Hello,

We run a loan pool of artificial hands for people who have a palm and a moving wrist but no fingers. We need a wrist-driven right hand: bending the wrist closes all five digits, straightening it lets them open by themselves, with no battery. We expect to need 100 a year, each scaled to its wearer.

Our reference wearer's wrist is 60 mm wide, his palm 68 mm, and his forearm 80 mm at 110 mm behind the wrist. The fingertips should reach no more than 200 mm ahead of the wrist axis, and nothing should extend more than 130 mm behind it. Aim for 204 g complete.

A full fist must take no more than 30 degrees of wrist travel. Wearers will hold a cup, a ball or a small bottle, up to 0.5 kg, and grip a key. Each fingertip and the thumb tip must bear 7 N. Borrowers are not gentle: expect 5 N m from the wrist while one digit is blocked.

The hands get sweat, rain and hand washing, and lie in parked cars at 70 °C. Whatever rests on the skin must pass an ISO 10993-1 evaluation for intact skin. The wearer must be able to put the hand on with the other hand alone.

Between loans our clinicians refit each hand. They need to set each digit's closing separately with a hand tool, and to replace a worn digit without replacing the rest.

Regards,
Loan pool manager

# The design

## What thirty degrees of wrist must do

The wrist is the only motor, so travel and force come from one budget. A cord over the back of the wrist, 32 mm above its axis, is drawn 32 × 0.524 rad = 16.8 mm in 30 degrees. A finger has two joints, each turning 85 degrees (1.48 rad) from nearly straight to shut. If the cord's levers at the two joints add up to about 11 mm, the fist takes 11.1 × 1.48 = 16.4 mm. At a wrist lever of 25 mm the cord would move only 13 mm and leave the fist open.

The load cases are:

- **Shared grip:** 5 N m ÷ 32 mm = 156 N, or 39 N per finger.
- **One finger blocked:** the other three use about 0.7 N m against their return cords (estimate). The rest, 4.3 N m ÷ 32 mm, puts about 130 N on one tendon. Blocked open, before those cords stretch, it can take nearly 5 N m ÷ 32 mm = 156 N.
- **Hand strap:** its screw stands about 30 mm from the wrist axis, measured square to its pull, so 5 N m ÷ 30 mm gives about 170 N.
- **Forearm strap:** the gauntlet's front bears on the wrist about 20 mm behind the axis. About that point the strap, 49 mm further back, holds 5 N m + 170 N × 20 mm = 8.4 N m, which takes about 170 N. The front then presses with about 340 N.
- **Digit tips:** 7 N each.

## Choices that shape the hand

| Question | Chosen | Alternative, and why it loses |
|---|---|---|
| Sharing the pull | One tendon per digit, each with its own adjuster | Balance beams let fingers stop separately, but each must be longer than the 16 mm by which its ends can differ. Two side by side swing across more than 32 mm of open wrist, where they catch on clothing |
| Reopening | Elastic cord above each digit's pivots | Torsion springs need room beside the joint, where there is 0.4 mm |
| Knuckle pivots | One 4 mm rod through five lugs | Separate screws for the two middle fingers cannot enter sideways past the outer lugs |
| Tendons over the palm | Open channels with short end tunnels | Long closed tunnels hide a fraying wire and are hard to thread |
| Thumb | Closes on the side of the shut index finger | A pad-to-pad pinch needs two moving tips to arrive together |

The price of separate tendons is that one blocked finger stops the wrist and takes nearly all its pull.

## Keeping a thin wire off sharp plastic

The tendons are 0.7 mm coated steel wire. Wherever they slide under load they run over faces of at least 9 mm radius. At 130 N the pressure is 130 ÷ (9 × 0.7) = 21 MPa, about half the yield of ABS, and 25 MPa at 156 N. A 5 mm radius would give 37 MPa and leave almost no margin.

Each finger tendon enters the palm's rear edge through a flared tunnel, follows its channel, dives through the knuckle block in a 12 mm bend, and passes under both finger pivots. It ends in a copper stop in the fingertip.

The elastic cord is tied at 4 N. With a lever of about 4.6 mm it gives 18 N mm at the knuckle, against about 7 N mm from the finger's weight.

## Joints

**Wrist.** The gauntlet's arms lie inside the palm's ears. Each side turns on a 5 mm aluminium barrel with a 1 mm nylon washer between the faces. The 10 mm barrel passes through 9.7 mm of arm, gap and ear, so tightening its screw cannot pinch the hinge. The heads are sunk 2 mm, away from the wrist bones.

**Knuckles.** Each 6.4 mm tongue sits in a 7.2 mm slot. The rod bears on 5.6 mm of plastic: 130 ÷ (4 × 5.6) = 5.8 MPa. A heel on the segment meets a block on the palm as the open stop. For 7 N on the pad, 73 mm out, the heel takes 7 × 73 ÷ 10 = 51 N.

**Middle joints.** Each tip forks over its segment on an M3 screw with a locking nut. Fingers stand as close as 22 mm, and a screw end reaches 11.5 mm from its finger's middle. Two screw ends facing each other would need 23 mm, so no two do.

**Thumb.** It needs only 7.6 mm of cord for the key grip. Its tendon therefore runs directly to the thumb's fork, at a wrist lever that falls from 19 to 11 mm.

## A hand scaled to every wearer

At 100 a year, each a different size, no mould pays. Filament printing needs no tooling, and sparse fill behind solid skins saves about 55 g over solid prints (estimate). Powder printing would trap powder in such cells unless every piece had drains. PLA softens at about 60 °C, so a 70 °C car rules it out; ABS holds to about 100 °C.

| Pieces | Material | Process | What it asks of the shape |
|---|---|---|---|
| Palm, gauntlet | ABS | Filament printing, open side down; pivots drilled | Layers along the loaded roof and spine |
| First segments | ABS | Filament printing on the underside; drilled | Flat belly, layers along the length |
| Tips | ABS | Filament printing on the back; drilled | Flat back |
| Tensioner pins | ABS | Printed solid on a flat; drilled | Pull along the layers |
| Pads, liner | Foam | Cut from sheet | Even thickness |
| Straps | Hook-and-loop fabric | Cut to length | Slots wider than the tape |
| Knuckle rod | Stainless steel 304 | Cut, ends threaded | Plain where the fingers turn |

Bought parts include the tendon wire, elastic cord, M3 screws and locking nuts, M4 cap nuts, binding screws, washers, tapping screws, crimp sleeves, copper stops, steel cross-pins and silicone fingertip caps.

## Holding on to the limb

The wearer's palm hangs in a 38 mm strap under the dome, screwed through a 7 mm thick spine. In a grip the gauntlet's front presses on the back of the wrist. Its roof is 6.5 mm thick there and thins to 3 mm at the tensioner block, with a 3 mm foam pad under the front. A 50 mm strap through side slots holds the rear down.

## Taking up slack

Five six-sided pins slide in a block on the gauntlet. A tapping screw from behind draws each one back by up to 7 mm, and the tendon keeps its head seated. The screws are reached with the hand on the arm.

Each tendon's loop lies round a steel cross-pin, 3 mm thick and 5 mm long, in the nose of its tensioner pin. On an ABS post of that thickness the loop would press at 65 ÷ (1.5 × 0.7) = 62 MPa, above yield, and bed in. The steel rests on the plastic at 130 ÷ (3 × 5) = 9 MPa. The block's bore keeps it from falling out.

## Assembly and service

1. Screw the hand strap under the dome and stick in its liner.
2. Join each tip to its first segment, set the fingers in their slots, push the rod through and fit the cap nuts. Fit the thumb.
3. Press the cross-pins into the tensioner pins. Join the gauntlet to the palm, then load it with pins, screws and pads.
4. Thread and knot the elastic cords.
5. Thread each tendon from the tip backwards, its stop already swaged on, and crimp its loop at the pin.
6. Fit the silicone caps and the forearm strap.

To free a worn tip, take off its cap, cut its tendon at the crimp and untie its elastic cord. Then bend the finger clear of its neighbours, which leaves room to draw the screw. A finger's first segment also needs the rod drawn, and the thumb's needs its base screw out.

## Check against the request

- **Limb fit:** met. Wrist 62 mm for 60, hand strap 70.5 mm for 68, cuff about 81 mm for 80.
- **Reach, 200 mm:** met, about 172 mm with the cap.
- **Behind the wrist, 130 mm:** met, 114 mm over the screw heads.
- **Mass, 204 g:** missed. Prints of about 171 g and 72 g of the rest make 243 g. I know no cheap way to save 39 g, so I ask the loan pool: is 243 g acceptable, with a few grams more for the thumb's spring named below?
- **Fist in 30 degrees:** to be tested. The wrist draws 16.7 to 17.2 mm and the fist takes 16.3 to 16.6 mm, so stretch can use up the margin. If it does, the tendons must run higher over the wrist.
- **Opening unaided:** to be tested; cord torque exceeds finger weight, but friction counts.
- **0.5 kg and key grip:** to be tested. I estimate only about 2 N at each fingertip at full wrist effort, if all four touch together. Pressed against the palm, 0.5 kg then needs friction of 4.9 ÷ (2 × 8) = 0.31. On a ball the first finger to touch takes most of the pull, so the fingers may need springs too.
- **7 N on each tip:** to be tested on printed pieces. A finger's 51 N on 6.4 × 3.6 mm of heel is about 2 MPa, and the shorter thumb's heel takes less.
- **5 N m, one finger blocked:** to be tested on printed pieces. The tensioner pin is weakest beside its cross-pin, where 8 mm² of ABS takes up to 156 ÷ 8 = 20 MPa, against 35 MPa along the layers. The hole's edge takes more; if pins crack there, they must be made of aluminium.
- **5 N m, thumb blocked open:** missed. 5 N m ÷ 19 mm = 263 N, about what parts the wire, and twice what its guides and pin are sized for. A preloaded spring between this tendon and its pin must give the whole 15 × 0.524 = 8 mm that the wrist draws before the pull passes 130 N, so that the closed fingers stop the wrist instead. Its room and the key grip it leaves have to be worked out.
- **70 °C, washing, ISO 10993-1, one-handed fitting:** to be tested. Both straps close by hook and loop. Foam and fabric grades must be chosen before the skin evaluation.
- **Setting each digit separately:** met, by screwdriver, over 7 mm of wire.
- **Replacing one digit:** met, with a new tendon for that digit.
- **Scaled to each wearer:** not shown. The model has only the reference size. Bores for bought parts must keep theirs, and the smallest hand's loads must be worked out.

Other weak spots are my own trade-offs. There is no fingertip pinch and no grip lock. A slack tendon can lift out of its open channel, which still needs a bridge or clip to hold the wire down. A vent close behind the gauntlet's front edge would leave a bridge at about 30 MPa at 5 N m, against 35 MPa along the layers, and repeated hard grips might crack it. The roof is therefore closed there, at the cost of some air to the wrist. The wrist's 340 N, half to each side, bends it with about 170 N × 25 mm = 4.3 N m. Over 35 mm of roof, 6.5 mm thick, that gives 4,250 ÷ (35 × 6.5² ÷ 6) = 17 MPa on average. The front edge and the notches beside it take more, and twice as much would reach the 35 MPa. Their peak must be worked out before release, and the roof thickened if it comes near. The gauntlet should still be inspected at each fitting.

The model that follows doesn't have the thumb's spring yet, nor the clips over the tendon channels. Next:

1. Work out the thumb's spring and draw it at the tensioner. Draw the channels' clips too. This holds up release.
2. Work out the peak stress at the gauntlet's front edge and notches. Then block each digit in turn at 5 N m, many times over, and look for cracks in the gauntlet's roof and the tensioner pins. This holds up release too.
3. Get the loan pool's answer on mass. Release waits for that as well.

design.py (build123d, millimetres) builds the pieces and their assembly, and ends with product, the parts list, where each made piece names the folder of its shop programs. Part 1 of 2:

FILE: design.py
"""Bending the wrist draws five tendons; elastic cords reopen the digits.

Pieces are drawn with X toward the fingertips, Y toward the thumb and Z out of the back of the hand.
Every hinge flexes about its own +Y."""
import math
from bisect import bisect
from functools import cache
from itertools import accumulate

from build123d import *


WRIST_REST, WRIST_TRAVEL = 8, 30
DIGIT_REST, DIGIT_SHUT, THUMB_TIP_REST = 5, 90, 26
THUMB_TRAVEL = 73  # with the fingers out of its way, the thumb's first segment ends on the side of the palm
THUMB_PINCH = (37, 46)  # base and tip in the key grip, where the thumb presses on the side of the shut index finger

# Hinges of the digits
KNUCKLE_X = 86
FINGER_Y = {"index": 34, "middle": 12, "ring": -12, "little": -34}
THUMB_AT, THUMB_SPREAD, THUMB_DROOP, THUMB_ROLL = (33, 66.5, 2.5), 69, 21, -52
TONGUE_W, SLOT_W, SLOT_BACK = 6.4, 7.2, 9.2
SLOT_THROAT = 3  # a finger's knuckle slot reaches back under its stop to meet the tendon
EYE_R, LUG_R = 7.5, 8
STOP_W, STOP_TOP, STOP_GAP = 12, 12.5, 0.05
ROD_HOLE, SCREW_HOLE, LEAD_IN = 4.2, 3.2, 0.4
HEAD_SEAT_D, HEAD_SINK = 6.8, 1
NUT_SEAT_AF = 5.9

# Cords and their ways
TENDON_D, TENDON_BORE, TENDON_BEND = 0.7, 2.4, 12  # radius of the bends inside the palm
ELASTIC_D, ELASTIC_BORE, ELASTIC_Z, GROOVE_W = 2.5, 3, 5, 3.2
KNOT_D, KNOT_L, KNOT_POCKET, KNOT_DEPTH = 7, 6, 7.6, 7.5  # an overhand knot
THUMB_KNOT_D = 6.5
CRIMP_D, CRIMP_BORE, CRIMP_L = 2.8, 1.6, 7.5
GUIDE_R = 9  # least radius of a face on which a tendon runs: D/d = 26
FLARE_L = 7.6  # each rear tunnel opens like a trumpet toward the wrist, downward and outward

# In a first segment the tendon passes under a pulley at each pivot and over the saddles between them (x, z from the knuckle)
# The elastic cord runs over both hubs. Their noses raise its lever where the tendon's rises, so that neither joint takes the whole stroke.
# The palm's tunnel aims at the lever that keeps the tendon off its mouth: a finger's greatest at the knuckle, and the thumb's least.
HUB_R, NOSE_R, TENDON_WAY = 3.3, 2, 1.8
# A finger's tendon has a lever of 4.8 to 7.6 at the knuckle; at the middle joint 5.6 when straight, 4.8 at least, and 6.4 in the fist.
FINGER_GUIDES = dict(pulley=(2.1, 4), saddles=[(18, -9.3), (20, -9.3)], front=(34.6, 4.3), noses=[(-3.4, -1.2), (36.2, -0.7)], lever=7.6)
# The thumb's tip is never straight, and needs no front pulley. Its lever is 4.7 to 5.9 up to the key grip, and then falls away, so that a pinch can't roll it under.
THUMB_GUIDES = dict(pulley=(-1, 4.6), saddles=[(11.2, -11.2), (23.8, -12.2)], front=None, noses=[(-3.6, -0.3)], lever=4.6)
# In a tip the tendon runs over a sill to an end stop, which is swaged on before threading and seats in an open pocket
END_STOP_D, END_STOP_L, END_STOP_BORE = 4, 5, 0.8
ANCHOR_Z, SILL_L, POCKET_W, POCKET_L = -1, 1.5, 4.6, 7.5

# First segment; rows are x, half width, top
PHALANX_L, PHALANX_BOTTOM, SHOULDER = 33, -8.5, 7.8
HEEL_L, HEEL_TOP = 6.5, 11.8
RIDGE_X, RIDGE_PITCH, RIDGES, RIDGE_GAP, RIDGE_DEPTH, RIDGE_TOP = 18.5, 2, 6, 0.8, 0.6, -2
PHALANX_ROWS = [(3, 4, 9), (8, 6.2, 9.3), (13, 8, 9.5), (18, 9, 9.5), (23, 8.2, 9), (28, 5.8, 8)]
THUMB_ROWS = [(3, 4, 9), (8, 6.2, 9.4), (13, 8, 10.5), (18, 9, 11.6), (23, 8.2, 12), (28, 5.8, 12)]
THUMB_BEVEL = [(2, 16, 22), (29, 4.8, 7)]  # its back and flanks fall toward the tip from a crest

# Tips: length of the flat back, length of the bent end, radii of nose and belly, end of the cord slot, places of the cord's hole and of the end stop's seat
TIP_W, TIP_TOP, TIP_BEND, TIP_THICK = 15, 8, 32, 15.5
FINGER = dict(back=38, end=20, nose=4.4, belly=4.6, slot=20, knot=4, seat=16.5)
THUMB = dict(back=27, end=21.5, nose=1, belly=3.6, slot=15, knot=8, seat=19.5)
TOOTH_PITCH, TOOTH_DEPTH, PINCH_FACET = 3, 1.1, 2.5
MID_PAD_X, MID_PAD_L, MID_PAD_W, MID_PAD_Z = 20, 7.5, 14.6, -8.5
THUMB_PAD_X, THUMB_PAD_W, THUMB_PAD_H = 7.5, 16, 8
NOSE_KNOT = (11, -7)  # floor of the knot's pocket in a finger's bent end
# Gel cap; rows are x, z, tilt, half width, half height, fullness
GEL_ROWS = [(28, 0, 0, 9.3, 9.4, 3.2), (32.5, -0.3, 9, 9.5, 9.5, 3), (37, -1.5, 21, 9.9, 9.7, 2.7), (41, -3.8, 30, 9.7, 9.5, 2.5),
            (44.8, -6.1, 32, 9, 9.2, 2.4), (48.3, -8.3, 32, 8.1, 8.4, 2.3), (51, -10, 32, 5.6, 5.8, 2.1), (52.2, -10.7, 32, 1.8, 1.9, 2)]
NAIL_WINDOW, NAIL_WINDOW_R = [(5.8, 5), (5.8, -7.5), (26, -1.5), (26, 5)], 3  # the cap is open over the nail; along the bent end

# Palm; rows are x, half width, top, fullness
PALM_RIM, PALM_WALL, PALM_SIDE = -8, 4.5, 4
STRAP_LAND = 7  # thickness of the flat spine that carries the hand strap
PALM_ROWS = [(-8, 45.2, 37, 2.5), (0, 45.2, 35.6, 2.5), (8, 45.5, 34.2, 2.5), (16, 46.2, 32.7, 2.4),
             (24, 47.8, 31, 2.4), (32, 50.3, 29.1, 2.3), (40, 52.3, 27.1, 2.3), (48, 53.3, 25, 2.3),
             (56, 53, 22.8, 2.4), (64, 50.5, 20.3, 2.7), (72, 47.3, 16.8, 3.3), (80, 44, 7, 4.4)]
KNUCKLE_W, BLOCK_FROM = 90, 68
DOME_EDGE = [(-4.5, 0), (-2.7, 10), (0, 18), (4.8, 28), (8, 34), (9.6, 39)]
CHANNEL_W, CHANNEL_DEPTH, WELL_D, WELL_X = 2.8, 3, 5.5, 72
INNER_CHANNEL = [(-6.3, 3.2), (7, 4.6), (23, 7), (41, 9.2), (58, 10.9), (WELL_X, 12)]
OUTER_CHANNEL = [(-4.3, 9.5), (8, 13.1), (22, 18.1), (38, 24.6), (53, 31.4), (64, 34.8), (WELL_X, 36)]
THUMB_CHANNEL = [(-3, 18.5), (4.8, 20.2), (8.2, 25.6), (11.4, 31)]
WINDOW_INNER = [(16, 10.2), (31, 12.1), (48, 14.2), (67.1, 18)]
WINDOW_OUTER = [(67.1, 28.5), (57, 27), (45, 22.3), (30, 16.6), (15.6, 12.9)]
VENT, VENT_W = [(41, -35.5), (53.5, -40)], 2
STRAP_HOLES = [(37.5, 0), (19, 31), (19, -31)]
TIE_X, TIE_Y = 72, {12: 20.5, 34: 28}
TIE_HOLE, SPARE_HOLE = 3.4, 2
TIE_POCKET_SHIFT = (1.2, -0.9)  # from under the tie holes, forward and toward the middle
TAPE_OUTLINE, TAPE_T = [(38, 42), (53, 37.5), (62, 50), (55, 53), (43, 52)], 0.2

# Thumb fork, about the thumb's base pivot
FORK_W, FORK_R, RIB_W, RIB_Y = 16, 6.2, 7.6, 2.6
FORK_OUTLINE = [(-8, 7), (-20, 9.3), (-33, 9.3), (-33, -4), (-24, -19), (-19, -18.5), (-8, -9.4)]
RIB_SPINE = [(-9, 8.4), (-20, 12), (-32, 11.6), (-42, 13.5)]
RIB_CHANNEL = [(-36, 9.1), (-28, 8.7), (-20, 8.5), (-12.5, 6.8)]
THUMB_TIE = [(-17.5, -2.7, 4.4), (-19.6, -5.5, 3.7)]
THUMB_EYE = (-25.5, -0.3, 4.5)  # the thumb's tendon turns here, inside a tunnel under the rib's channel
THUMB_LEAD, RIB_GAP_L, RIB_GAP_W, RIB_GAP_FLARE = 17, 13.5, 9.5, 12  # its way in, and the gap in the rib's rear cheek in which it swings

# Wrist: binding screws with a 5 mm barrel and an M4 thread, on nylon washers
POST_D, POST_HOLE, POST_THREAD, POST_HEAD_D, POST_HEAD_H, POST_SCREW_L = 5, 5.2, 4, 10.5, 1.6, 6
WRIST_POST_L, STRAP_POST_L, POST_BORE_L = 10, 9, 6.5
WRIST_HEAD_SINK = 2  # the heads lie below the faces that meet the wrist bones
EAR_T, EAR_R, ARM_T, ARM_R, WASHER_T, WRIST_PLAY = 5.5, 6.5, 5, 9, 1, 0.2
EAR_OUT = KNUCKLE_W / 2
EAR_IN = EAR_OUT - EAR_T
ARM_OUT = EAR_IN - WASHER_T - WRIST_PLAY
ARM_IN = ARM_OUT - ARM_T

# Gauntlet; rows as for the palm
CUFF_RIM, CUFF_WALL, CUFF_END = -ARM_R, 3, -112
CUFF_ROOF, CUFF_ROOF_X = 6.5, -40  # the roof is thicker from here forward, where it bears on the wrist
CUFF_HAUNCH = 0.25  # the inside's fullness is less by this, which carries that thickness down past the ends of vent and slots
CUFF_ROWS = [(-114, 44.5, 32, 2.3), (-103.5, 44.3, 31.9, 2.3), (-93, 43.9, 31.7, 2.3), (-82.5, 43.4, 31.4, 2.3),
             (-72, 42.7, 31, 2.25), (-61.5, 41.8, 30.4, 2.2), (-51, 40.5, 29.5, 2.2), (-40.5, 38.8, 28.3, 2.2),
             (-30, 37, 27.1, 2.2), (-19.5, 36.8, 26.2, 2.25), (-9, 39, 26, 2.6), (1.5, 39.8, 26, 3.6), (12, 39.8, 26, 4.2)]
CUFF_FRONT = [(-12.5, 0), (-18.5, 22.5), (-15, 27.5), (-6, ARM_IN)]
DIAMOND = [(-47.3, 0), (-51.5, 6.8), (-54.8, 13.8), (-56.2, 13.6), (-54.7, 6), (-57, 0)]  # half the vent; the roof ahead of it is closed, where it bears on the wrist
NOTCH_R = 5  # the notches between front edge and arms
TOP_SLOT_X, TOP_SLOT_Y, TOP_SLOT_L, TOP_SLOT_W = -59, 24.5, 46, 4
SIDE_SLOT_X, SIDE_SLOT_Z, SIDE_SLOT_L, SIDE_SLOT_W, SIDE_SLOT_TILT = -65, 13.4, 55, 5.4, 3
CUFF_TAPER, WRIST_EDGE_R, SKIN_EDGE_R = 6, 1.5, 1

# Tensioner
BLOCK_W, BLOCK_FRONT, BLOCK_TOP, BLOCK_FLOOR = 43, -78, 41.4, 4
PIN_Y = {"thumb": 16, "index": 8, "middle": 0, "ring": -8, "little": -16}
PIN_Z, PIN_L, PIN_NOSE = 35.7, 26, -75
PIN_W, PIN_H, PIN_FLAT, PIN_PLAY = 6, 7.8, 3, 0.3  # a hexagon taller than its bore is wide, so that it can't turn, with a roof that prints unsupported; play on each side
PIN_PILOT, PIN_PILOT_DEPTH = 2.3, 16.5
EYE_X, EYE_BORE, LOOP_R, LOOP_L = -4.5, 1.8, 2.3, 4.5
CROSS_PIN_D, CROSS_PIN_L = 3, 5  # steel, inside the tendon's loop; it stays within the block's bore wherever the tensioner is set
TENSION_D, TENSION_L, TENSION_PITCH, TENSION_HEAD_D = 2.9, 19, 1.305, 5.5  # No. 4 tapping screw

# Straps and pads; a band runs round corners (y, z, radius). The forearm strap holds the gauntlet down against the tendons
STRAP_T, HAND_STRAP_W, ARM_STRAP_W, ARM_STRAP_X = 1.5, 38, 50, -69.4
STRAP_ARCH = 32
HAND_STRAP = [(-26, -30.4, 0), (36, -30.4, 10), (36, -12.3, 10), (20.6, 0, STRAP_ARCH), (-20.6, 0, STRAP_ARCH), (-36, -12.3, 10), (-36, -32, 10),
              (30, -32, 11.6), (34, -29, 0)]  # its ends lap by 60 under the wearer's palm
# Both straps are two-sided tape, with the loops toward the skin. The forearm strap folds back through both slots, which turns its tails hooks inward:
# the long tail closes on the loops of the short one, 60 by 50.
ARM_STRAP_SIDE = [(-4, -34, 0), (19, -34, 24), (37.5, -16, 10), (30.2, 12.7, 2.4), (38.9, 12.7, 2.4)]
SHORT_TAIL = [(44.6, -11.3, 6), (19.7, -35.6, 25.6), (3.5, -35.6, 0)]
LONG_TAIL = [(44.9, -12.5, 6), (20, -37.2, 27.2), (-4, -37.2, 0)]
TAIL_LAP = [LONG_TAIL[-1], (20.3, -37.2, 27.2), (46.3, -11.8, 7.6), (43.5, 0, 0)]
LINER = dict(thickness=4, flat=19, radius=STRAP_ARCH - STRAP_T / 2, rear=-19, front=27, rear_w=48, front_w=58)
LINER_HOLE = 16  # the strap screw's head and washer lie in it, below the face of the foam
# In a grip the gauntlet's front bears on the back of the wrist; its rear bears on the forearm when the hand is opened or pushes
WRIST_PAD_T, WRIST_PAD_R, WRIST_PAD_ARC, WRIST_PAD_END = 3, 35, 77, -72
CUFF_PAD = dict(thickness=3, flat=6, radius=41, rear=-12, front=12, rear_w=44, front_w=44)
WRIST_PAD_X, WRIST_PAD_SLOPE = -50, 8
CUFF_PAD_X, DOME_SLOPE, POST_SINK = -97, 14, 0.3

# Knuckle rod: plain where the fingers turn on it
ROD_D, ROD_L, ROD_THREAD_L, ROD_PITCH = 4, 98, 7, 0.7

# Standard parts
STRAP_WASHER_D, STRAP_WASHER_T, WASHER_HOLE = 15, 1, 5.3  # ISO 7093 M5
SCREW_D, SCREW_L, BASE_SCREW_L, SCREW_HEAD_D, SCREW_HEAD_H = 3, 18, 20, 5.6, 2.4  # ISO 7045 M3
NUT_AF, NUT_HEX_H, NUT_H = 5.5, 2.4, 4  # ISO 10511 M3: its nylon ring holds it without squeezing the fork
CAP_AF, CAP_HEX_H, CAP_DOME_D, CAP_H, CAP_DEPTH = 7, 3.2, 6.6, 8, 4.8  # DIN 1587 M4

# Places in the palm's frame
BASE = (Align.CENTER, Align.CENTER, Align.MIN)
CUFF = Rot(0, WRIST_REST, 0)
THUMB_ROOT = Pos(THUMB_AT) * Rot(0, 0, THUMB_SPREAD) * Rot(0, THUMB_DROOP, 0) * Rot(THUMB_ROLL, 0, 0) * Rot(0, -DIGIT_REST, 0)
ROOT = {**{name: Pos(KNUCKLE_X, y, 0) for name, y in FINGER_Y.items()}, "thumb": THUMB_ROOT}
PHALANX = {name: root * Rot(0, DIGIT_REST, 0) for name, root in ROOT.items()}
TIP = {name: place * Pos(PHALANX_L, 0, 0) * Rot(0, THUMB_TIP_REST if name == "thumb" else DIGIT_REST, 0) for name, place in PHALANX.items()}
GUIDES = {name: THUMB_GUIDES if name == "thumb" else FINGER_GUIDES for name in ROOT}
LUG_FACES = [-KNUCKLE_W / 2, *sorted(y + side * SLOT_W / 2 for y in FINGER_Y.values() for side in (-1, 1)), KNUCKLE_W / 2]
LUGS = list(zip(LUG_FACES[::2], LUG_FACES[1::2]))
PIN = {name: CUFF * Pos(PIN_NOSE, PIN_Y[name], PIN_Z) for name in ROOT}


def point(place, *xyz):
    return (place * Pos(*xyz)).position


def facing(side, y):
    """On a hinge's axis, y to that side, with Z pointing outward."""
    return Pos(0, side * y, 0) * Rot(-90 * side, 0, 0)


def flipped(points, side=-1):
    return [(x, side * y) for x, y in points]


def arch(x, half, base, top, fullness):
    """Half a superellipse across X, from one rim over the top to the other."""
    turns = [k * math.pi / 400 for k in range(1, 400)]
    fine = [Vector(x, math.copysign(half * abs(math.cos(t)) ** (2 / fullness), math.cos(t)), base + (top - base) * math.sin(t) ** (2 / fullness)) for t in turns]
    fine = [Vector(x, half, base), *fine, Vector(x, -half, base)]
    run = [0, *accumulate((b - a).length for a, b in zip(fine, fine[1:]))]
    spots = [(bisect(run, s := run[-1] * k / 12) - 1, s) for k in range(1, 12)]
    points = [fine[0], *(fine[i] + (fine[i + 1] - fine[i]) * ((s - run[i]) / (run[i + 1] - run[i])) for i, s in spots), fine[-1]]
    rise = Vector(0, 0, math.copysign(run[-1] / 12, top - base))
    return Edge.make_spline(points, [rise, -rise], parameters=list(range(13)), scale=False)


def vault(rows, rim, side_wall=0, top_wall=0):
    """The smooth body through the rows, or the room that those walls leave in it."""
    arches = [arch(x, half - side_wall, rim - top_wall / 10, top - top_wall, n) for x, half, top, n in rows]
    with BuildPart() as body:
        loft([Face(Wire([edge, Edge.make_line(edge @ 1, edge @ 0)])) for edge in arches])
    return body.part


@cache
def dome(depth=0):
    return vault(PALM_ROWS, PALM_RIM, 1.2 * depth, depth)


@cache
def cuff(depth=0):
    return vault(CUFF_ROWS, CUFF_RIM, depth, depth)


def on_top(body, x, y):
    """Point and normal of the body's back above x, y."""
    return max(body.solid().find_intersection_points(Axis((x, y, 0), (0, 0, 1))), key=lambda hit: hit[0].Z)


def way(corners, radius):
    with BuildLine() as line:
        FilletPolyline(*corners, radius=radius)
    return line.wire()


def taut(*guides):
    """The line that a cord takes past round guides (x, y, radius): over those of positive radius and under the others. Its ends have radius 0."""
    spans = []
    for (x0, y0, r0), (x1, y1, r1) in zip(guides, guides[1:]):
        heading = math.atan2(y1 - y0, x1 - x0) + math.asin((r1 - r0) / math.hypot(x1 - x0, y1 - y0))
        left = Vector(-math.sin(heading), math.cos(heading))
        spans.append(Edge.make_line(Vector(x0, y0) + left * r0, Vector(x1, y1) + left * r1))
    return Wire([spans[0], *(edge for a, b in zip(spans, spans[1:]) for edge in (Edge.make_tangent_arc(a @ 1, a % 1, b @ 0), b))])


def tunnel(path, d, shift=(0, 0, 0)):
    with BuildPart() as tube:
        with BuildSketch(Plane(path @ 0 + shift, z_dir=path % 0)):
            Circle(d / 2)
        sweep(path=path)
    return tube.part


def fairlead(path):
    """A tunnel with one bend, on whose inside the taut tendon lies."""
    outward = (path % 0).cross((path % 0).cross(path % 1)).normalized()
    return tunnel(path, TENDON_BORE, outward * (TENDON_BORE - TENDON_D - 0.1) / 2)


def pivot_bore(d, y0, y1):
    """A hole along Y with a lead-in at both mouths."""
    r, mouth = d / 2, d / 2 + LEAD_IN
    with BuildPart() as bore:
        with BuildSketch():
            Polygon((0, y0), (mouth, y0), (r, y0 + LEAD_IN), (r, y1 - LEAD_IN), (mouth, y1), (0, y1), align=None)
        revolve(axis=Axis.Y)
    return bore.part


def screw_seat(for_nut):
    """The recess in a fork's cheek, from its floor; the hexagonal one keeps a nut from turning, and also takes a head."""
    with BuildPart() as seat:
        with BuildSketch():
            if for_nut:
                RegularPolygon(NUT_SEAT_AF / 2, 6, major_radius=False)
            else:
                Circle(HEAD_SEAT_D / 2)
        extrude(amount=2 * HEAD_SINK)
        Cylinder(SCREW_HOLE / 2, TIP_W / 2 - HEAD_SINK, align=(Align.CENTER, Align.CENTER, Align.MAX))
    return seat.part


# ---------------------------------------------------------------- palm

def channel(name):
    if name == "thumb":
        return THUMB_CHANNEL
    y = FINGER_Y[name]
    return flipped(OUTER_CHANNEL if name in ("index", "little") else INNER_CHANNEL, math.copysign(1, y))


def in_channel(x, y):
    """The middle of a tendon that lies on a channel's floor."""
    floor, normal = on_top(dome(CHANNEL_DEPTH), x, y)
    return floor + normal * (TENDON_D / 2 + 0.15)


def dome_channel(name):
    """A round-bottomed groove, square to the dome; the thumb's runs on along the fork's rib."""
    spots = [on_top(dome(CHANNEL_DEPTH), *p) for p in channel(name)[1:]]
    if name == "thumb":
        spots += [(point(THUMB_ROOT, x, RIB_Y, z), Plane(THUMB_ROOT).z_dir) for x, z in RIB_CHANNEL]
    floors, normals = zip(*spots)
    path = Edge.make_spline(list(floors))
    with BuildPart() as groove:
        for floor, normal in zip(floors, normals):
            with BuildSketch(Plane(floor, x_dir=normal, z_dir=normal.cross(path.tangent_at(floor)).cross(normal))):
                SlotOverall(2 * CHANNEL_DEPTH + 1, CHANNEL_W, align=(Align.MIN, Align.CENTER))
        loft()
    return groove.part


def rear_way(name):
    """Under the dome's rear edge into a channel."""
    return Edge.make_line(*(in_channel(*p) for p in channel(name)[:2]))


def rear_tunnel(name):
    rear, r = rear_way(name), TENDON_BORE / 2
    up = (rear % 0).cross(on_top(dome(CHANNEL_DEPTH), *tuple(rear @ 0.5)[:2])[1]).cross(rear % 0).normalized()
    outward = math.copysign(1, (rear @ 0).Y)
    with BuildPart() as passage:
        with BuildSketch(Plane.XZ):
            with BuildLine():
                flare = CenterArc((FLARE_L, r + GUIDE_R), GUIDE_R, -90, -math.degrees(math.asin(FLARE_L / GUIDE_R)))
                Polyline(flare @ 1, (0, 0), (rear.length + 0.3, 0), (rear.length + 0.3, r), flare @ 0)
            make_face()
        revolve(axis=Axis.X)
        split(bisect_by=Plane.XY.offset(r - 0.4), keep=Keep.BOTTOM)
        split(bisect_by=Plane((0, outward * (0.1 - r), 0), z_dir=(0, outward, 0)))
    return Plane(rear @ 0 + up * (r - TENDON_D / 2 - 0.05), x_dir=rear % 0, z_dir=up) * passage.part


def dive_way(name, wrist=0, shut=False):
    """The tendon from the channel down through the palm, in one easy bend, and straight on to the first segment's pulley, or past it when the digit is shut."""
    if name == "thumb":
        corner = point(THUMB_ROOT, *THUMB_EYE)
        start = corner + (point(Rot(0, -wrist, 0) * PIN[name], LOOP_L + CRIMP_L, 0, 0) - corner).normalized() * THUMB_LEAD
    else:
        (x0, y0), (x1, y1) = channel(name)[-2:]
        start, corner = (in_channel(x1 - back, y1 - back * (y1 - y0) / (x1 - x0)) for back in (7, 1))
    x, z, r = (0, 0, GUIDES[name]["lever"]) if shut else (*GUIDES[name]["pulley"], GUIDE_R + TENDON_D / 2 + 0.05)
    seen = Plane(PHALANX[name]).to_local_coords(corner) - Vector(x, 0, z)
    touch = math.atan2(seen.Z, seen.X) + math.acos(r / math.hypot(seen.X, seen.Z))
    return way([start, corner, point(PHALANX[name], x + r * math.cos(touch), 0, z + r * math.sin(touch))], TENDON_BEND)


def tie_pocket(y):
    """The floor on which a finger's elastic cord is knotted, under the tie hole at y."""
    return Vector(TIE_X + TIE_POCKET_SHIFT[0], y + TIE_POCKET_SHIFT[1] * math.copysign(1, y), PALM_RIM + KNOT_DEPTH)


def tie_way(name):
    """From a knuckle slot, aside past the tendon, to the seat of the elastic cord's knot."""
    mouth = [point(ROOT[name], x - SLOT_BACK, 0, ELASTIC_Z) for x in ((2.5, 0.5) if name == "thumb" else (4.7, 2.4))]
    if name == "thumb":
        return way([*mouth, *(point(THUMB_ROOT, *p) for p in THUMB_TIE)], 5)
    y = math.copysign(TIE_Y[abs(FINGER_Y[name])], FINGER_Y[name])
    seat = tie_pocket(y)
    return way([*mouth, (seat.X, seat.Y, ELASTIC_Z - 0.5), seat], 4)


@cache
def strap_seat():
    """Under the head of the binding screw in the middle of the dome."""
    return Pos(on_top(dome(), *STRAP_HOLES[0])[0]) * Rot(0, DOME_SLOPE, 0) * Pos(0, 0, -POST_SINK)


def knuckle_stop():
    with BuildPart() as stop:
        with BuildSketch(Plane.XZ) as side:
            Polygon((0, 5), (0, STOP_TOP), (-8.2, STOP_TOP), (-13, 5), align=None)
            fillet(side.vertices().group_by(Axis.Y)[-1].sort_by(Axis.X)[0], 2.5)
        extrude(amount=STOP_W / 2, both=True)
        chamfer(stop.edges().filter_by(Axis.X).group_by(Axis.Z)[-1], 0.9)
    return stop.part


def knuckle_slot(throat):
    with BuildPart() as slot:
        with BuildSketch(Plane.XZ):
            Polygon((-SLOT_BACK, -12), (12, -12), (12, LUG_R + 0.2), (-SLOT_BACK - throat, LUG_R + 0.2),
                    (-SLOT_BACK - throat, LUG_R - 1.2), (-SLOT_BACK, 2), align=None)
        extrude(amount=SLOT_W / 2, both=True)
    return slot.part


def thumb_fork():
    with BuildPart() as fork:
        with BuildSketch(Plane.XZ):
            with BuildLine():
                nose = CenterArc((0, 0), FORK_R, -65, 150)
                Polyline(nose @ 1, *FORK_OUTLINE, nose @ 0)
            make_face()
        extrude(amount=FORK_W / 2, both=True)
        split(bisect_by=Plane((-15, -FORK_W / 2, 0), z_dir=(1.4, 3, 0.6)))  # the facet that runs down to the dome
        fillet(fork.edges().filter_by(Axis.Y, reverse=True), 1.2)
        with BuildSketch(Plane.XZ.offset(-RIB_Y)):
            with BuildLine():
                FilletPolyline(*RIB_SPINE, radius=20)
                Polyline(RIB_SPINE[0], (RIB_SPINE[0][0], 0), (RIB_SPINE[-1][0], 0), RIB_SPINE[-1])
            make_face()
        rib = extrude(amount=RIB_W / 2, both=True, mode=Mode.PRIVATE)
        add(rib.fillet(1.5, rib.edges().filter_by(Axis.Y, reverse=True).filter_by_position(Axis.Z, 7.5, 20)))
    return fork.part


def knuckle_block():
    with BuildPart() as block:
        with BuildSketch(Plane.XZ):
            with Locations((KNUCKLE_X, 0)):
                Circle(LUG_R)
                Rectangle(KNUCKLE_X - BLOCK_FROM, 2 * LUG_R, align=(Align.MAX, Align.CENTER))
        extrude(amount=KNUCKLE_W / 2, both=True)
        fillet(block.edges().filter_by(Axis.Y, reverse=True).filter_by(Axis.Z, reverse=True), 2)
    return block.part


def wrist_ear():
    with BuildPart() as ear:
        with BuildSketch(Plane.XZ):
            with BuildLine():
                eye = CenterArc((0, 0), EAR_R, 103, 147)
                Polyline(eye @ 1, (3, PALM_RIM), (24, PALM_RIM), (24, 4), (15, 12), eye @ 0)
            make_face()
        extrude(amount=EAR_T / 2, both=True)
        chamfer(ear.edges().filter_by(Axis.Y, reverse=True), 0.6)
    return ear.part


def cord_ways(name):
    """One digit's tunnels through the palm"""
    tie = tie_way(name)
    with BuildPart() as ways:
        add([fairlead(dive_way(name, WRIST_TRAVEL, shut=True)), tunnel(tie, ELASTIC_BORE), rear_tunnel(name)])
        if name == "thumb":
            slack, halfway, drawn = (dive_way(name, WRIST_TRAVEL * share) for share in (0, 0.5, 1))
            swing = (drawn % 0).cross(slack % 0)
            with BuildSketch(Plane(halfway @ 0, x_dir=(halfway % 0).cross(swing), z_dir=swing).offset(TENDON_D / 2 - TENDON_BORE)):
                Trapezoid(RIB_GAP_W, RIB_GAP_L, 90 - RIB_GAP_FLARE, align=(Align.CENTER, Align.MIN))
            extrude(amount=FORK_W)
            with Locations(Plane(tie @ 1, z_dir=tie % 1)):
                Cylinder(KNOT_POCKET / 2, KNOT_DEPTH, align=BASE)
        else:
            floor, normal = on_top(dome(CHANNEL_DEPTH), *channel(name)[-1])
            with BuildSketch(Plane(floor + normal * 0.8)):  # threading well: square to the dome, with a level floor clear above the tendon's bed
                Circle(WELL_D / 2)
            extrude(amount=2 * CHANNEL_DEPTH, dir=normal)
    return ways.part


def hand_room():
    """The hollow for the wearer's hand; its walls thicken into the ears, and its roof under the rear tunnels."""
    rows = [(x, min(half, EAR_IN + PALM_SIDE - 0.3 + 0.27 * max(0, x - 7)), top - 0.04 * max(0, 24 - x), n) for x, half, top, n in PALM_ROWS]
    with BuildPart() as room:
        add(vault(rows, PALM_RIM, PALM_SIDE, PALM_WALL))
        split(bisect_by=Plane.YZ.offset(BLOCK_FROM), keep=Keep.BOTTOM)
        split(bisect_by=Plane(strap_seat()).offset(-STRAP_LAND), keep=Keep.BOTTOM)
    return room.part


def make_palm():
    with BuildPart() as holes:
        with Locations((TIE_X, 0, 0), (KNUCKLE_X - 5, 0, 0)):  # spare tie holes
            Cylinder(SPARE_HOLE / 2, 40)
        for y, d in [(0, SPARE_HOLE), *((side * y, TIE_HOLE) for y in TIE_Y.values() for side in (1, -1))]:  # lead-ins for threading
            spot, normal = on_top(dome(), TIE_X, y)
            with Locations(spot + normal * LEAD_IN):
                Sphere(d / 2 + 1.1)
        for side in (1, -1):
            with Locations(*[(TIE_X, side * y, ELASTIC_Z - 3) for y in TIE_Y.values()]):  # tie holes, open at the top for threading
                Cylinder(TIE_HOLE / 2, 20, align=BASE)
            inner, outer = (tie_pocket(side * y) for y in TIE_Y.values())
            with BuildSketch(Plane.XY.offset(inner.Z)):  # one pocket takes the knots of two fingers
                with Locations((inner.X, (inner.Y + outer.Y) / 2)):
                    SlotCenterToCenter((outer - inner).length, KNOT_POCKET, rotation=90)
            extrude(amount=-KNOT_DEPTH - 1)
        with Locations(strap_seat()):
            Cylinder(POST_HOLE / 2, 3 * STRAP_LAND)
            Cylinder(POST_HEAD_D / 2 + 0.3, 3, align=BASE)
        with Locations(*[Plane(spot - normal * 1.3, z_dir=normal) for spot, normal in (on_top(dome(), *p) for p in STRAP_HOLES[1:])]):
            Cylinder(POST_HOLE / 2, 6.5, align=(Align.CENTER, Align.CENTER, Align.MAX))
            Cone(POST_HOLE / 2, POST_HOLE / 2 + 1.6, 1.6, align=BASE)
        (start, normal), (end, _) = (on_top(dome(), *p) for p in VENT)
        with BuildSketch(Plane((start + end) / 2, x_dir=end - start, z_dir=(end - start).cross(normal.cross(end - start)))):
            SlotCenterToCenter((end - start).length, VENT_W)
        extrude(amount=PALM_SIDE + 2, both=True)
        add([Pos(KNUCKLE_X, 0, 0) * pivot_bore(ROD_HOLE, y0, y1) for y0, y1 in LUGS])
        add([pivot_bore(POST_HOLE, y0, y0 + EAR_T) for y0 in (-EAR_OUT, EAR_IN)])
        add([THUMB_ROOT * facing(side, FORK_W / 2 - HEAD_SINK) * screw_seat(side > 0) for side in (-1, 1)])

    with BuildPart() as palm:
        add([dome(), knuckle_block(), THUMB_ROOT * thumb_fork()])
        with BuildSketch(Plane.XY.offset(PALM_RIM - 1)):  # rear edge
            with BuildLine():
                edge = Spline(*flipped(DOME_EDGE[:0:-1]), *DOME_EDGE, tangents=[(0, 1), (0, 1)])
                Polyline(edge @ 1, (DOME_EDGE[-1][0], 50), (-20, 50), (-20, -50), (DOME_EDGE[-1][0], -50), edge @ 0)
            make_face()
        extrude(amount=60, mode=Mode.SUBTRACT)
        with GridLocations(0, EAR_IN + EAR_OUT, 1, 2):
            add(wrist_ear())
        add(hand_room(), mode=Mode.SUBTRACT)
        fillet(palm.edges().filter_by(lambda edge: abs(edge.center().Y) < 1 and edge.center().X < DOME_EDGE[0][0] + 0.1), 0.7)  # both lips of the rear edge

        with Locations(*ROOT.values()):
            add(knuckle_stop())
        add([root * knuckle_slot(0 if name == "thumb" else SLOT_THROAT) for name, root in ROOT.items()], mode=Mode.SUBTRACT)
        with BuildSketch(Plane.XY.offset(4)) as windows:
            with BuildLine():
                inner, outer = Spline(*WINDOW_INNER), Spline(*WINDOW_OUTER)
                Line(inner @ 1, outer @ 0)
                Line(outer @ 1, inner @ 0)
            make_face()
            fillet(windows.vertices(), 0.8)
            mirror(about=Plane.XZ)
        extrude(amount=40, dir=(0, 0, 1), mode=Mode.SUBTRACT)
        add(holes.part, mode=Mode.SUBTRACT)
        add([dome_channel(name) for name in ROOT], mode=Mode.SUBTRACT)
        add([cord_ways(name) for name in ROOT], mode=Mode.SUBTRACT)
    return palm.part


def make_tape():
    with BuildPart() as tape:
        with BuildSketch(Plane.XY.offset(PALM_RIM + 1)):
            Polygon(*TAPE_OUTLINE, align=None)
        extrude(amount=40)
        add(dome(-TAPE_T), mode=Mode.INTERSECT)
        add(dome(), mode=Mode.SUBTRACT)
    return tape.part


# ---------------------------------------------------------------- gauntlet and tensioner

def pin_outline(play=0):
    side, shoulder, ridge = PIN_W / 2 + play, PIN_FLAT / 2 + 0.65 * play, PIN_H / 2 + 1.1 * play
    return [(side, -shoulder), (side, shoulder), (0, ridge), (-side, shoulder), (-side, -shoulder), (0, -ridge)]


def shell_faces(shell):
    """The cuff's inner and outer face."""
    return sorted(shell.faces().sort_by(SortBy.AREA)[-2:], key=lambda face: face.bounding_box().max.Z)


@cache
def arm_room():
    """The hollow for the wearer's forearm; its walls thicken into the arms, and its roof ahead of the tensioner block."""
    shares = [max(0, min(x, CUFF_ROOF_X) - BLOCK_FRONT) / (CUFF_ROOF_X - BLOCK_FRONT) for x, *_ in CUFF_ROWS]
    rows = [(x, min(half, ARM_IN + CUFF_WALL - 0.5) if x > -25 else half, top - share * (CUFF_ROOF - CUFF_WALL), n - share * CUFF_HAUNCH)
            for (x, half, top, n), share in zip(CUFF_ROWS, shares)]
    return vault(rows, CUFF_RIM, CUFF_WALL, CUFF_WALL)


def make_gauntlet():
    with BuildPart() as gauntlet:
        add(cuff())
        with BuildSketch(Plane.YZ.offset(CUFF_END - 1)):  # tensioner block
            with Locations((0, BLOCK_TOP)):
                RectangleRounded(BLOCK_W, 22, 3, align=(Align.CENTER, Align.MAX))
        block = extrude(amount=BLOCK_FRONT - CUFF_END + 1, mode=Mode.PRIVATE)
        add(block.fillet(0.8, block.edges().group_by(Axis.X)[-1]))
        add(arm_room(), mode=Mode.SUBTRACT)

        with BuildSketch(Plane.XZ):  # rear edge, with round corners
            with Locations((CUFF_END, CUFF_RIM - 1)):
                RectangleRounded(150, 80, 12, align=Align.MIN)
        extrude(amount=50, both=True, mode=Mode.INTERSECT)

        crown, notch, *arm = CUFF_FRONT
        with BuildSketch(Plane.XZ.offset(notch[1] - 1), Plane.XZ.offset(-notch[1] - 24)):  # arms that sweep down to the pivots
            with BuildLine():
                eye = CenterArc((0, 0), ARM_R, -80, 152)
                sweep_down = Spline(eye @ 1, (notch[0], 23), tangents=[eye % 1, (-1, 2)])
                Polyline(sweep_down @ 1, (notch[0], 30), (15, 30), (15, CUFF_RIM - 1), (-5, CUFF_RIM - 1), eye @ 0)
            make_face()
        extrude(amount=25, dir=(0, -1, 0), mode=Mode.SUBTRACT)
        with BuildSketch(Plane.XY.offset(CUFF_RIM - 1)) as front:  # front edge, and the flat faces of the arms
            with BuildLine():
                ThreePointArc(*flipped([notch]), crown, notch)
                for side in (1, -1):
                    Spline(*flipped([notch, *arm], side), tangents=[(0.4, side), (1, 0)])
                Polyline(arm[-1], (15, ARM_IN), (15, -ARM_IN), *flipped(arm[-1:]))
            make_face()
            fillet(front.vertices().group_by(Axis.X)[0], NOTCH_R)
            with Locations((0, ARM_OUT + 5), (0, -ARM_OUT - 5)):
                Rectangle(44, 10)
        extrude(amount=50, dir=(0, 0, 1), mode=Mode.SUBTRACT)

        with BuildSketch(Plane.XY.offset(12)) as vents:
            Polygon(*DIAMOND, *flipped(DIAMOND[-2:0:-1]), align=None)
            fillet(vents.vertices().filter_by(lambda v: 1 < abs(v.Y) < 10), 15)
            fillet(vents.vertices().filter_by(lambda v: abs(v.Y) < 0.01), 2)
            fillet(vents.vertices().filter_by(lambda v: 13 < abs(v.Y) < 15), 0.5)
            with Locations((TOP_SLOT_X, TOP_SLOT_Y), (TOP_SLOT_X, -TOP_SLOT_Y)):
                SlotOverall(TOP_SLOT_L, TOP_SLOT_W)
        extrude(amount=40, mode=Mode.SUBTRACT)
        fillet([edge for face in shell_faces(gauntlet) for vent in face.inner_wires() for edge in vent.edges()], 0.5)
        with BuildSketch(Plane.XZ):  # strap slots
            with Locations((SIDE_SLOT_X, SIDE_SLOT_Z)):
                SlotOverall(SIDE_SLOT_L, SIDE_SLOT_W, rotation=-SIDE_SLOT_TILT)
        extrude(amount=50, both=True, mode=Mode.SUBTRACT)
        fillet(gauntlet.edges(Select.NEW), 0.5)
        fillet(shell_faces(gauntlet)[1].outer_wire().edges().filter_by(lambda edge: edge.center().X > notch[0] and edge.center().Z > ARM_R), 0.5)
        fillet(shell_faces(gauntlet)[0].outer_wire().edges().filter_by(lambda edge: edge.center().X > notch[0]), WRIST_EDGE_R)  # the edge that bears on the wrist
        inside, outside = (face.outer_wire().edges() for face in shell_faces(gauntlet))
        fillet([*inside.filter_by(lambda edge: edge.center().X < TOP_SLOT_X / 2), *outside.group_by(Axis.Z)[0]], SKIN_EDGE_R)  # the rims and the rear edge

        with BuildSketch(Plane.YZ.offset(CUFF_END + BLOCK_FLOOR)):  # bores for the pins
            with Locations(*[(y, PIN_Z) for y in PIN_Y.values()]):
                Polygon(*pin_outline(PIN_PLAY), align=None)
        extrude(amount=BLOCK_FRONT - CUFF_END, mode=Mode.SUBTRACT)
        with Locations(*[Pos(CUFF_END, y, PIN_Z) * Rot(0, -90, 0) for y in PIN_Y.values()]):
            CounterSinkHole(SCREW_HOLE / 2, SCREW_HOLE / 2 + LEAD_IN, BLOCK_FLOOR + 1, 90)
        for side in (1, -1):
            add(pivot_bore(POST_HOLE, *sorted((side * (ARM_IN + WRIST_HEAD_SINK), side * ARM_OUT))), mode=Mode.SUBTRACT)
            with Locations(facing(side, -ARM_IN - WRIST_HEAD_SINK)):
                Cylinder(POST_HEAD_D / 2 + 0.3, 2 * WRIST_HEAD_SINK, align=BASE, mode=Mode.SUBTRACT)
    return gauntlet.part


def make_tensioner_pin():
    with BuildPart() as pin:
        with BuildSketch(Plane.YZ):
            Polygon(*pin_outline(), align=None)
        extrude(amount=-PIN_L)
        chamfer(pin.edges().filter_by(Axis.X, reverse=True), LEAD_IN)
        with BuildLine() as loop:  # eye for the tendon's loop
            bight = CenterArc((EYE_X, 0), LOOP_R, 90, 180)
            Line((1, LOOP_R), bight @ 0)
            Line(bight @ 1, (1, -LOOP_R))
        add(tunnel(loop.wire(), EYE_BORE), mode=Mode.SUBTRACT)
        with Locations((EYE_X, 0, 0)):  # seat of the cross pin
            Cylinder(CROSS_PIN_D / 2, PIN_H + 1, mode=Mode.SUBTRACT)
        with Locations(Pos(-PIN_L, 0, 0) * Rot(0, -90, 0)):
            CounterSinkHole(PIN_PILOT / 2, PIN_PILOT / 2 + LEAD_IN, PIN_PILOT_DEPTH, 90)
    return pin.part


# ---------------------------------------------------------------- digits

def belly(rows, depth=0):
    with BuildPart() as body:
        loft([Face(Wire([arch(x, half - depth, 0, top - depth, 3.6), arch(x, half - depth, 0, PHALANX_BOTTOM - 1.5 + depth, 4.5)])) for x, half, top in rows])
    return body.part


def cord_grooves(guides):
    """The room for the cords in a first segment: the elastic's over its core, and the tendon's between core and saddles"""
    over, (rear, front) = ELASTIC_Z + ELASTIC_BORE / 2, (Vector(centre) for centre in guides["saddles"])
    hubs = sorted([(0, 0, HUB_R), (PHALANX_L, 0, HUB_R), *((*nose, NOSE_R) for nose in guides["noses"])])
    x, z, r = (*guides["front"], GUIDE_R) if guides["front"] else (PHALANX_L, 0, HUB_R - 0.1)
    back = taut((0, -2 * GUIDE_R, 0), *hubs, (PHALANX_L, -2 * GUIDE_R, 0))
    roof = taut((-12, TIP_TOP, 0), (*guides["pulley"], -GUIDE_R), *((*centre, GUIDE_R + TENDON_WAY) for centre in guides["saddles"]), (x, z, -r), (PHALANX_L + 12, TIP_TOP, 0))
    with BuildSketch() as core:
        for edge, mode in ((back, Mode.ADD), (roof, Mode.INTERSECT)):
            make_face([*edge.edges(), Edge.make_line(edge @ 1, edge @ 0)], mode=mode)
    with BuildPart() as room:
        with BuildSketch(Plane.XZ):
            Polygon((0, TIP_TOP), (-10, TIP_TOP), (-10, -10), (PHALANX_L + 10, -10), (PHALANX_L + 10, 10), (PHALANX_L + 4, 10),
                    (PHALANX_L + 4, over), (0, over), align=None)
            add(core.sketch, mode=Mode.SUBTRACT)
            SlotCenterPoint((rear + front) / 2, front, 2 * GUIDE_R, mode=Mode.SUBTRACT)
        extrude(amount=GROOVE_W / 2, both=True)
    return room.part


def ridge_gaps(rows):
    """The gaps between the grip ridges, which cross a first segment's underside and run up its flanks."""
    with BuildPart() as gaps:
        with Locations((RIDGE_X, 0, RIDGE_TOP)), GridLocations(RIDGE_PITCH, 0, RIDGES, 1):
            Box(RIDGE_GAP, 24, 10, align=(Align.CENTER, Align.CENTER, Align.MAX))
        add(belly(rows, RIDGE_DEPTH).split(Plane.XY.offset(PHALANX_BOTTOM + RIDGE_DEPTH)), mode=Mode.SUBTRACT)
    return gaps.part


def phalanx(rows, root_hole, guides, bevel=None):
    heel_foot, heel_top = [(STOP_GAP - z * math.tan(math.radians(DIGIT_REST)), z) for z in (0, HEEL_TOP)]
    with BuildPart() as segment:
        add(belly(rows))
        if bevel:
            loft([Face(Wire([arch(x, half, 0, top, 3.6), arch(x, half, 0, 3 * PHALANX_BOTTOM, 4.5)])).translate((0, 0, -1)) for x, half, top in bevel], mode=Mode.INTERSECT)
        split(bisect_by=Plane.XY.offset(PHALANX_BOTTOM))
        split(bisect_by=Plane.YZ.offset(PHALANX_L - SHOULDER), keep=Keep.BOTTOM)
        with BuildSketch(Plane.XZ):  # room for the palm's lugs
            Circle(LUG_R + 0.6)
            Rectangle(LUG_R + 0.6, 12, align=(Align.MIN, Align.MAX))
        extrude(amount=12, both=True, mode=Mode.SUBTRACT)

        with BuildSketch(Plane.XZ) as outline:  # both tongues, and the heel that meets the palm's stop
            with BuildLine():
                rear = CenterArc((0, 0), EYE_R, 80, 150)
                front = CenterArc((PHALANX_L, 0), EYE_R, -50, 50)
                Polyline(rear @ 1, (-1.5, PHALANX_BOTTOM), (PHALANX_L + 1.5, PHALANX_BOTTOM), front @ 0)
                Polyline(front @ 1, (PHALANX_L + EYE_R, TIP_TOP), (2, TIP_TOP), rear @ 0)
            make_face()
            Polygon(heel_foot, (HEEL_L + 3, 0), (HEEL_L - 1, HEEL_TOP), heel_top, align=None)
            fillet([outline.vertices().sort_by_distance(p)[0] for p in ((HEEL_L, HEEL_TOP, 0), (PHALANX_L + EYE_R, TIP_TOP, 0))], 3.5)
        extrude(amount=TONGUE_W / 2, both=True)

        add(cord_grooves(guides), mode=Mode.SUBTRACT)
        add(ridge_gaps(rows), mode=Mode.SUBTRACT)
        for x, d in ((0, root_hole), (PHALANX_L, SCREW_HOLE)):
            add(Pos(x, 0, 0) * pivot_bore(d, -TONGUE_W / 2, TONGUE_W / 2), mode=Mode.SUBTRACT)
    return segment.part


def make_finger_phalanx():
    return phalanx(PHALANX_ROWS, ROD_HOLE, FINGER_GUIDES)


def make_thumb_phalanx():
    return phalanx(THUMB_ROWS, SCREW_HOLE, THUMB_GUIDES, THUMB_BEVEL)


def bent(size):
    """On a tip's back where it bends, with X along the bent end."""
    return Pos(size["back"], 0, TIP_TOP) * Rot(0, TIP_BEND, 0)


def sill(size):
    """The centre (x, z) of the round over which the tendon enters a tip."""
    return size["seat"] - SILL_L, ANCHOR_Z - TENDON_D / 2 - GUIDE_R


def anchor_room(size):
    """The tendon's passage from the fork over the sill, and the end stop's pocket, which is open to the underside"""
    with BuildPart() as room:
        with BuildSketch(Plane.XZ):
            with Locations((SLOT_BACK - 1, ANCHOR_Z - TENDON_D / 2 + TENDON_WAY)):
                Rectangle(size["seat"] - SLOT_BACK + 1, 3 * TENDON_WAY, align=(Align.MIN, Align.MAX))
            SlotCenterPoint(Vector(sill(size)) + (SILL_L, 0), sill(size), 2 * GUIDE_R, mode=Mode.SUBTRACT)
        extrude(amount=TENDON_WAY / 2, both=True)
        with BuildSketch(Plane.YZ.offset(size["seat"])):
            SlotCenterPoint((0, MID_PAD_Z), (0, ANCHOR_Z), POCKET_W)
        extrude(amount=POCKET_L)
    return room.part


def knot_seat(size):
    if size is THUMB:
        return bent(size) * Pos(size["knot"] - 4, 0, THUMB_KNOT_D / 2 - 0.3) * Rot(0, 90, 0)
    return bent(size) * Pos(NOSE_KNOT[0], 0, NOSE_KNOT[1]) * Rot(0, 90, 0)


def knot_way(size):
    slot = [(SLOT_BACK, 0, ELASTIC_Z), (size["slot"] - 2, 0, ELASTIC_Z)]
    if size is THUMB:
        return way([*slot, point(bent(size), size["knot"] + 3, 0, 1.6)], 20)
    return way([*slot, point(bent(size), size["knot"], 0, -2.8), *(point(knot_seat(size), 0, 0, z) for z in (-2, 0.2))], 4)

def tip_form(size):
    """The plain outside of a tip: a flat back that runs out into the round, bent end."""
    half, under = TIP_W / 2, -EYE_R
    pad = point(bent(size), size["end"] + 5, 0, -TIP_THICK)
    crook = pad.X + (pad.Z - under) / math.tan(math.radians(TIP_BEND))
    with BuildPart() as form:
        with BuildSketch(Plane(bent(size) * Pos(size["end"], 0, -TIP_W / 2) * Plane.YZ.location)):
            Circle(half)
            Rectangle(2 * half, 60, align=(Align.CENTER, Align.MAX))
        extrude(amount=-90)
        with BuildSketch(Plane.XZ) as side:
            Polygon((-14, under), (crook, under), (pad.X, pad.Z), (80, pad.Z), (80, TIP_TOP), (-14, TIP_TOP), align=None)
            fillet(side.vertices().sort_by_distance((crook, under, 0))[0], 3)
        extrude(amount=12, both=True, mode=Mode.INTERSECT)
        nose = Axis((0, 0, 0), Plane(bent(size)).x_dir)
        palmar = [e for e in form.edges() if abs(abs(e.center().Y) - half) < 0.01 and max(v.Z for v in e.vertices()) < under + 0.01 and abs((e % 0.5).dot(nose.direction)) > 0.1
                  and Plane(bent(size)).to_local_coords(e.center()).Z < -TIP_THICK + 1]
        fillet(palmar, size["belly"])
        fillet(form.faces().sort_by(nose)[-1].edges(), size["nose"])
        chamfer(form.faces().sort_by(Axis.Z)[-1].edges().filter_by(GeomType.LINE).filter_by(Axis.X), 1.3)
    return form.part


def tip(size, rest):
    horn = (STOP_GAP - SHOULDER - TIP_TOP * math.sin(math.radians(rest))) / math.cos(math.radians(rest))
    with BuildPart() as part:
        add(tip_form(size))
        if size is FINGER:  # a second grip pad, behind the gel cap
            with BuildSketch(Plane.YZ.offset(MID_PAD_X)):
                with Locations((0, MID_PAD_Z)):
                    RectangleRounded(MID_PAD_W, -MID_PAD_Z, 1.5, align=(Align.CENTER, Align.MIN))
            extrude(amount=MID_PAD_L)
        else:  # its raised pad, and the facet with which it pinches
            with BuildSketch(Plane(bent(size) * Pos(THUMB_PAD_X, 0, -TIP_THICK) * Plane.YZ.location)) as grip:
                Rectangle(THUMB_PAD_W, THUMB_PAD_H, align=(Align.CENTER, Align.MIN))
                fillet(grip.vertices().group_by(Axis.Y)[0], size["belly"])
            extrude(amount=size["end"] - size["nose"] - THUMB_PAD_X)
            split(bisect_by=Plane(bent(size) * Pos(size["end"] - PINCH_FACET, 0, -TIP_THICK) * Rot(0, -60, 0)))
        with BuildSketch(Plane.XZ):  # round cheeks, whose horns meet the first segment's shoulders
            with BuildLine():
                cheek = CenterArc((0, 0), EYE_R, 180 + rest, 85 - rest)
                Polyline(cheek @ 1, (0, -12), (-20, -12), (-20, 12), (horn, 12), (horn, TIP_TOP), cheek @ 0)
            make_face()
        extrude(amount=12, both=True, mode=Mode.SUBTRACT)
        with BuildSketch(Plane.XZ):  # fork
            Polygon((-20, -12), (SLOT_BACK, -12), (SLOT_BACK, 3), (EYE_R - 0.3, TIP_TOP + 1), (-20, TIP_TOP + 1), align=None)
        extrude(amount=SLOT_W / 2, both=True, mode=Mode.SUBTRACT)
        add([facing(side, TIP_W / 2 - HEAD_SINK) * screw_seat(size is FINGER or side > 0) for side in (-1, 1)], mode=Mode.SUBTRACT)

        with BuildSketch(Plane.XZ):  # open run of the elastic cord
            with Locations((0, ELASTIC_Z - ELASTIC_BORE / 2 - 0.4)):
                Rectangle(size["slot"], 8, align=Align.MIN)
        extrude(amount=GROOVE_W / 2, both=True, mode=Mode.SUBTRACT)
        add([tunnel(knot_way(size), ELASTIC_BORE), anchor_room(size)], mode=Mode.SUBTRACT)
        if size is FINGER:  # the cord is threaded past a hole in the back; its knot lies in the nose, under the gel cap
            with Locations(bent(size) * Pos(size["knot"], 0, 0)):
                Cylinder(ELASTIC_D / 2, 7, mode=Mode.SUBTRACT)
            with Locations(knot_seat(size)):
                Cylinder(KNOT_POCKET / 2, 2 * KNOT_DEPTH, align=BASE, mode=Mode.SUBTRACT)

        teeth = round((size["end"] - 10) / TOOTH_PITCH)
        with BuildSketch(Plane(bent(size) * Plane.XZ.location)):  # toothed pad
            with Locations(*[(size["end"] - 3.5 - k * TOOTH_PITCH, -TIP_THICK) for k in range(teeth)]):
                RegularPolygon(TOOTH_DEPTH, 4)
        extrude(amount=12, both=True, mode=Mode.SUBTRACT)
        with BuildSketch(Plane(bent(size) * Pos(size["end"], 0, -TIP_THICK) * Plane.YZ.location)):
            with GridLocations(TOOTH_PITCH, 0, 3, 1):
                RegularPolygon(TOOTH_DEPTH - 0.2, 4)
        extrude(amount=TOOTH_PITCH * (1 - teeth) - 3.5, mode=Mode.SUBTRACT)
    return part.part


def make_fingertip():
    return tip(FINGER, DIGIT_REST)


def make_thumb_tip():
    return tip(THUMB, THUMB_TIP_REST)


def make_knuckle_rod():
    with BuildPart() as rod:
        Cylinder(ROD_D / 2, ROD_L, align=(Align.CENTER, Align.CENTER, Align.MAX))
        chamfer(rod.edges().filter_by(GeomType.CIRCLE), LEAD_IN)
    return rod.part


def make_gel_cap():
    with BuildPart() as cap:
        loft([Pos(x, 0, z) * Rot(0, tilt, 0) * Face(Wire([arch(0, half, 0, side * high, n) for side in (1, -1)])) for x, z, tilt, half, high, n in GEL_ROWS])
        add(tip_form(FINGER), mode=Mode.SUBTRACT)
        with BuildSketch(Plane(bent(FINGER) * Plane.XZ.location)) as window:
            Polygon(*NAIL_WINDOW, align=None)
            fillet(window.vertices().sort_by(Axis.Y)[0], NAIL_WINDOW_R)
        extrude(amount=TIP_W, both=True, mode=Mode.SUBTRACT)
    return cap.part


# ---------------------------------------------------------------- straps and pads

def strap(corners, width):
    with BuildPart() as band:
        with BuildSketch(Plane.YZ):
            with BuildLine() as middle:
                FilletPolyline(*[c[:2] for c in corners], radius=[c[2] for c in corners[1:-1]])
            trace(middle.edges(), STRAP_T)
        extrude(amount=width / 2, both=True)
    return band.part


def make_hand_strap():
    with BuildPart() as band:
        add(strap(HAND_STRAP, HAND_STRAP_W))
        Cylinder(POST_HOLE / 2, 3 * STRAP_T, mode=Mode.SUBTRACT)
    return band.part


def strap_half(corners):
    """A run of the forearm strap on the thumb's side, turned to lie flat on the tapering arm."""
    with BuildPart() as half:
        add(strap(corners, ARM_STRAP_W), rotation=(0, 0, -CUFF_TAPER))
        split(bisect_by=Plane.XZ, keep=Keep.BOTTOM)
    return half.part


def make_forearm_strap():
    """It runs through the gauntlet's slots. The long tail comes from the thumb's side, passes under the arm and laps the short one."""
    with BuildPart() as band:
        add(strap_half(ARM_STRAP_SIDE + LONG_TAIL))
        for corners in (ARM_STRAP_SIDE + SHORT_TAIL, TAIL_LAP):
            mirror(strap_half(corners), about=Plane.XZ)
    return band.part


def pad(thickness, flat, radius, rear, front, rear_w, front_w):
    """A trapezium of foam, curved down on both sides of a flat spine; the origin lies on its back."""
    with BuildPart() as foam:
        for x, width in ((rear, rear_w), (front, front_w)):
            turn = math.degrees((width - flat) / 2 / (radius - thickness / 2))
            with BuildSketch(Plane.YZ.offset(x)):
                with BuildLine():
                    back, face = [CenterArc((flat / 2, -radius), r, 90 - turn, turn) for r in (radius, radius - thickness)]
                    Line(back @ 0, face @ 0)
                    Polyline(back @ 1, (0, 0), (0, -thickness), face @ 1)
                make_face()
        loft()
        mirror(about=Plane.XZ)
    return foam.part


def make_palm_liner():
    with BuildPart() as liner:
        add(pad(**LINER))
        Cylinder(LINER_HOLE / 2, 3 * LINER["thickness"], mode=Mode.SUBTRACT)
    return liner.part


def make_wrist_pad():
    """It follows the gauntlet's front edge, and leaves the vent open. Its edges are square to its faces."""
    crown, notch = CUFF_FRONT[:2]
    with BuildPart() as form:
        with BuildSketch(Plane.YZ):
            with BuildLine():
                back = CenterArc((0, -WRIST_PAD_R), WRIST_PAD_R, 90 - WRIST_PAD_ARC / 2, WRIST_PAD_ARC)
                Line(back @ 1, back @ 0)
            make_face()
        extrude(amount=WRIST_PAD_END, both=True)
        with BuildSketch(Plane((-WRIST_PAD_X, 0, 0))):
            with BuildLine():
                edge = ThreePointArc(*flipped([notch]), crown, notch)
                Polyline(edge @ 1, (WRIST_PAD_END, notch[1]), (WRIST_PAD_END, -notch[1]), edge @ 0)
            make_face()
            Polygon(*DIAMOND, *flipped(DIAMOND[-2:0:-1]), align=None, mode=Mode.SUBTRACT)
        extrude(amount=WRIST_PAD_R, both=True, mode=Mode.INTERSECT)
    with BuildPart() as foam:
        thicken(form.faces().sort_by(Axis.Z)[-1], -WRIST_PAD_T)
    return foam.part


def make_cuff_pad():
    return pad(**CUFF_PAD)


# ---------------------------------------------------------------- bought parts

def pan_screw(d, length, slotted=False, taper=LEAD_IN, head=SCREW_HEAD_D):
    r = head / 2
    with BuildPart() as screw:
        with BuildSketch(Plane.XZ):
            with BuildLine():
                crown = RadiusArc((r, 1), (0, SCREW_HEAD_H), -3.6)
                Polyline(crown @ 1, (0, -length), (d / 2 - min(taper, 1.1), -length), (d / 2, taper - length), (d / 2, 0), (r, 0), crown @ 0)
            make_face()
        revolve()
        with Locations((0, 0, SCREW_HEAD_H)):
            Box(SCREW_HEAD_D + 1 if slotted else 3.2, 0.7, 2.4, mode=Mode.SUBTRACT)
            if not slotted:
                Box(0.7, 3.2, 2.4, mode=Mode.SUBTRACT)
    return screw.part


def make_finger_screw():
    return pan_screw(SCREW_D, SCREW_L)


def make_thumb_screw():
    return pan_screw(SCREW_D, SCREW_L, slotted=True)


def make_thumb_base_screw():
    return pan_screw(SCREW_D, BASE_SCREW_L)


def make_tensioner_screw():
    return pan_screw(TENSION_D, TENSION_L, taper=2.3, head=TENSION_HEAD_D)


def hexagon(across, height):
    with BuildPart() as body:
        Cylinder(across * 0.58, height, align=BASE)
        chamfer(body.edges().filter_by(GeomType.CIRCLE), across * 0.085)
        with BuildSketch():
            RegularPolygon(across / 2, 6, major_radius=False)
        extrude(amount=height, mode=Mode.INTERSECT)
    return body.part


def make_nut():
    with BuildPart() as nut:
        Cylinder(NUT_AF / 2 - 0.1, NUT_H, align=BASE)
        fillet(nut.edges().sort_by(Axis.Z)[-1], 0.6)
        add(hexagon(NUT_AF, NUT_HEX_H))
        Hole(SCREW_D / 2)
    return nut.part


def make_cap_nut():
    with BuildPart() as nut:
        Cylinder(CAP_DOME_D / 2, CAP_H, align=BASE)
        fillet(nut.edges().sort_by(Axis.Z)[-1], CAP_DOME_D / 2 - 0.2)
        add(hexagon(CAP_AF, CAP_HEX_H))
        Cylinder(ROD_D / 2, CAP_DEPTH, align=BASE, mode=Mode.SUBTRACT)
    return nut.part


def binding_half(d, length):
    with BuildPart() as half:
        Cylinder(POST_HEAD_D / 2, POST_HEAD_H, align=BASE)
        fillet(half.edges().sort_by(Axis.Z)[-1], 1)
        Cylinder(d / 2, length, align=(Align.CENTER, Align.CENTER, Align.MAX))
        chamfer(half.edges().sort_by(Axis.Z)[0], 0.2)
    return half.part


def binding_post(length):
    with BuildPart() as post:
        add(binding_half(POST_D, length))
        with Locations((0, 0, -length)):
            Cylinder(POST_THREAD / 2, POST_BORE_L, align=BASE, mode=Mode.SUBTRACT)
        with Locations((0, 0, POST_HEAD_H - 0.3)):
            Cone(0.1, 0.7, 0.3, align=BASE, mode=Mode.SUBTRACT)
    return post.part


def make_wrist_post():
    return binding_post(WRIST_POST_L)


def make_strap_post():
    return binding_post(STRAP_POST_L)


def make_binding_screw():
    with BuildPart() as screw:
        add(binding_half(POST_THREAD, POST_SCREW_L))
        with Locations((0, 0, POST_HEAD_H)):
            Box(POST_HEAD_D + 1, 1.1, 1.6, mode=Mode.SUBTRACT)
    return screw.part
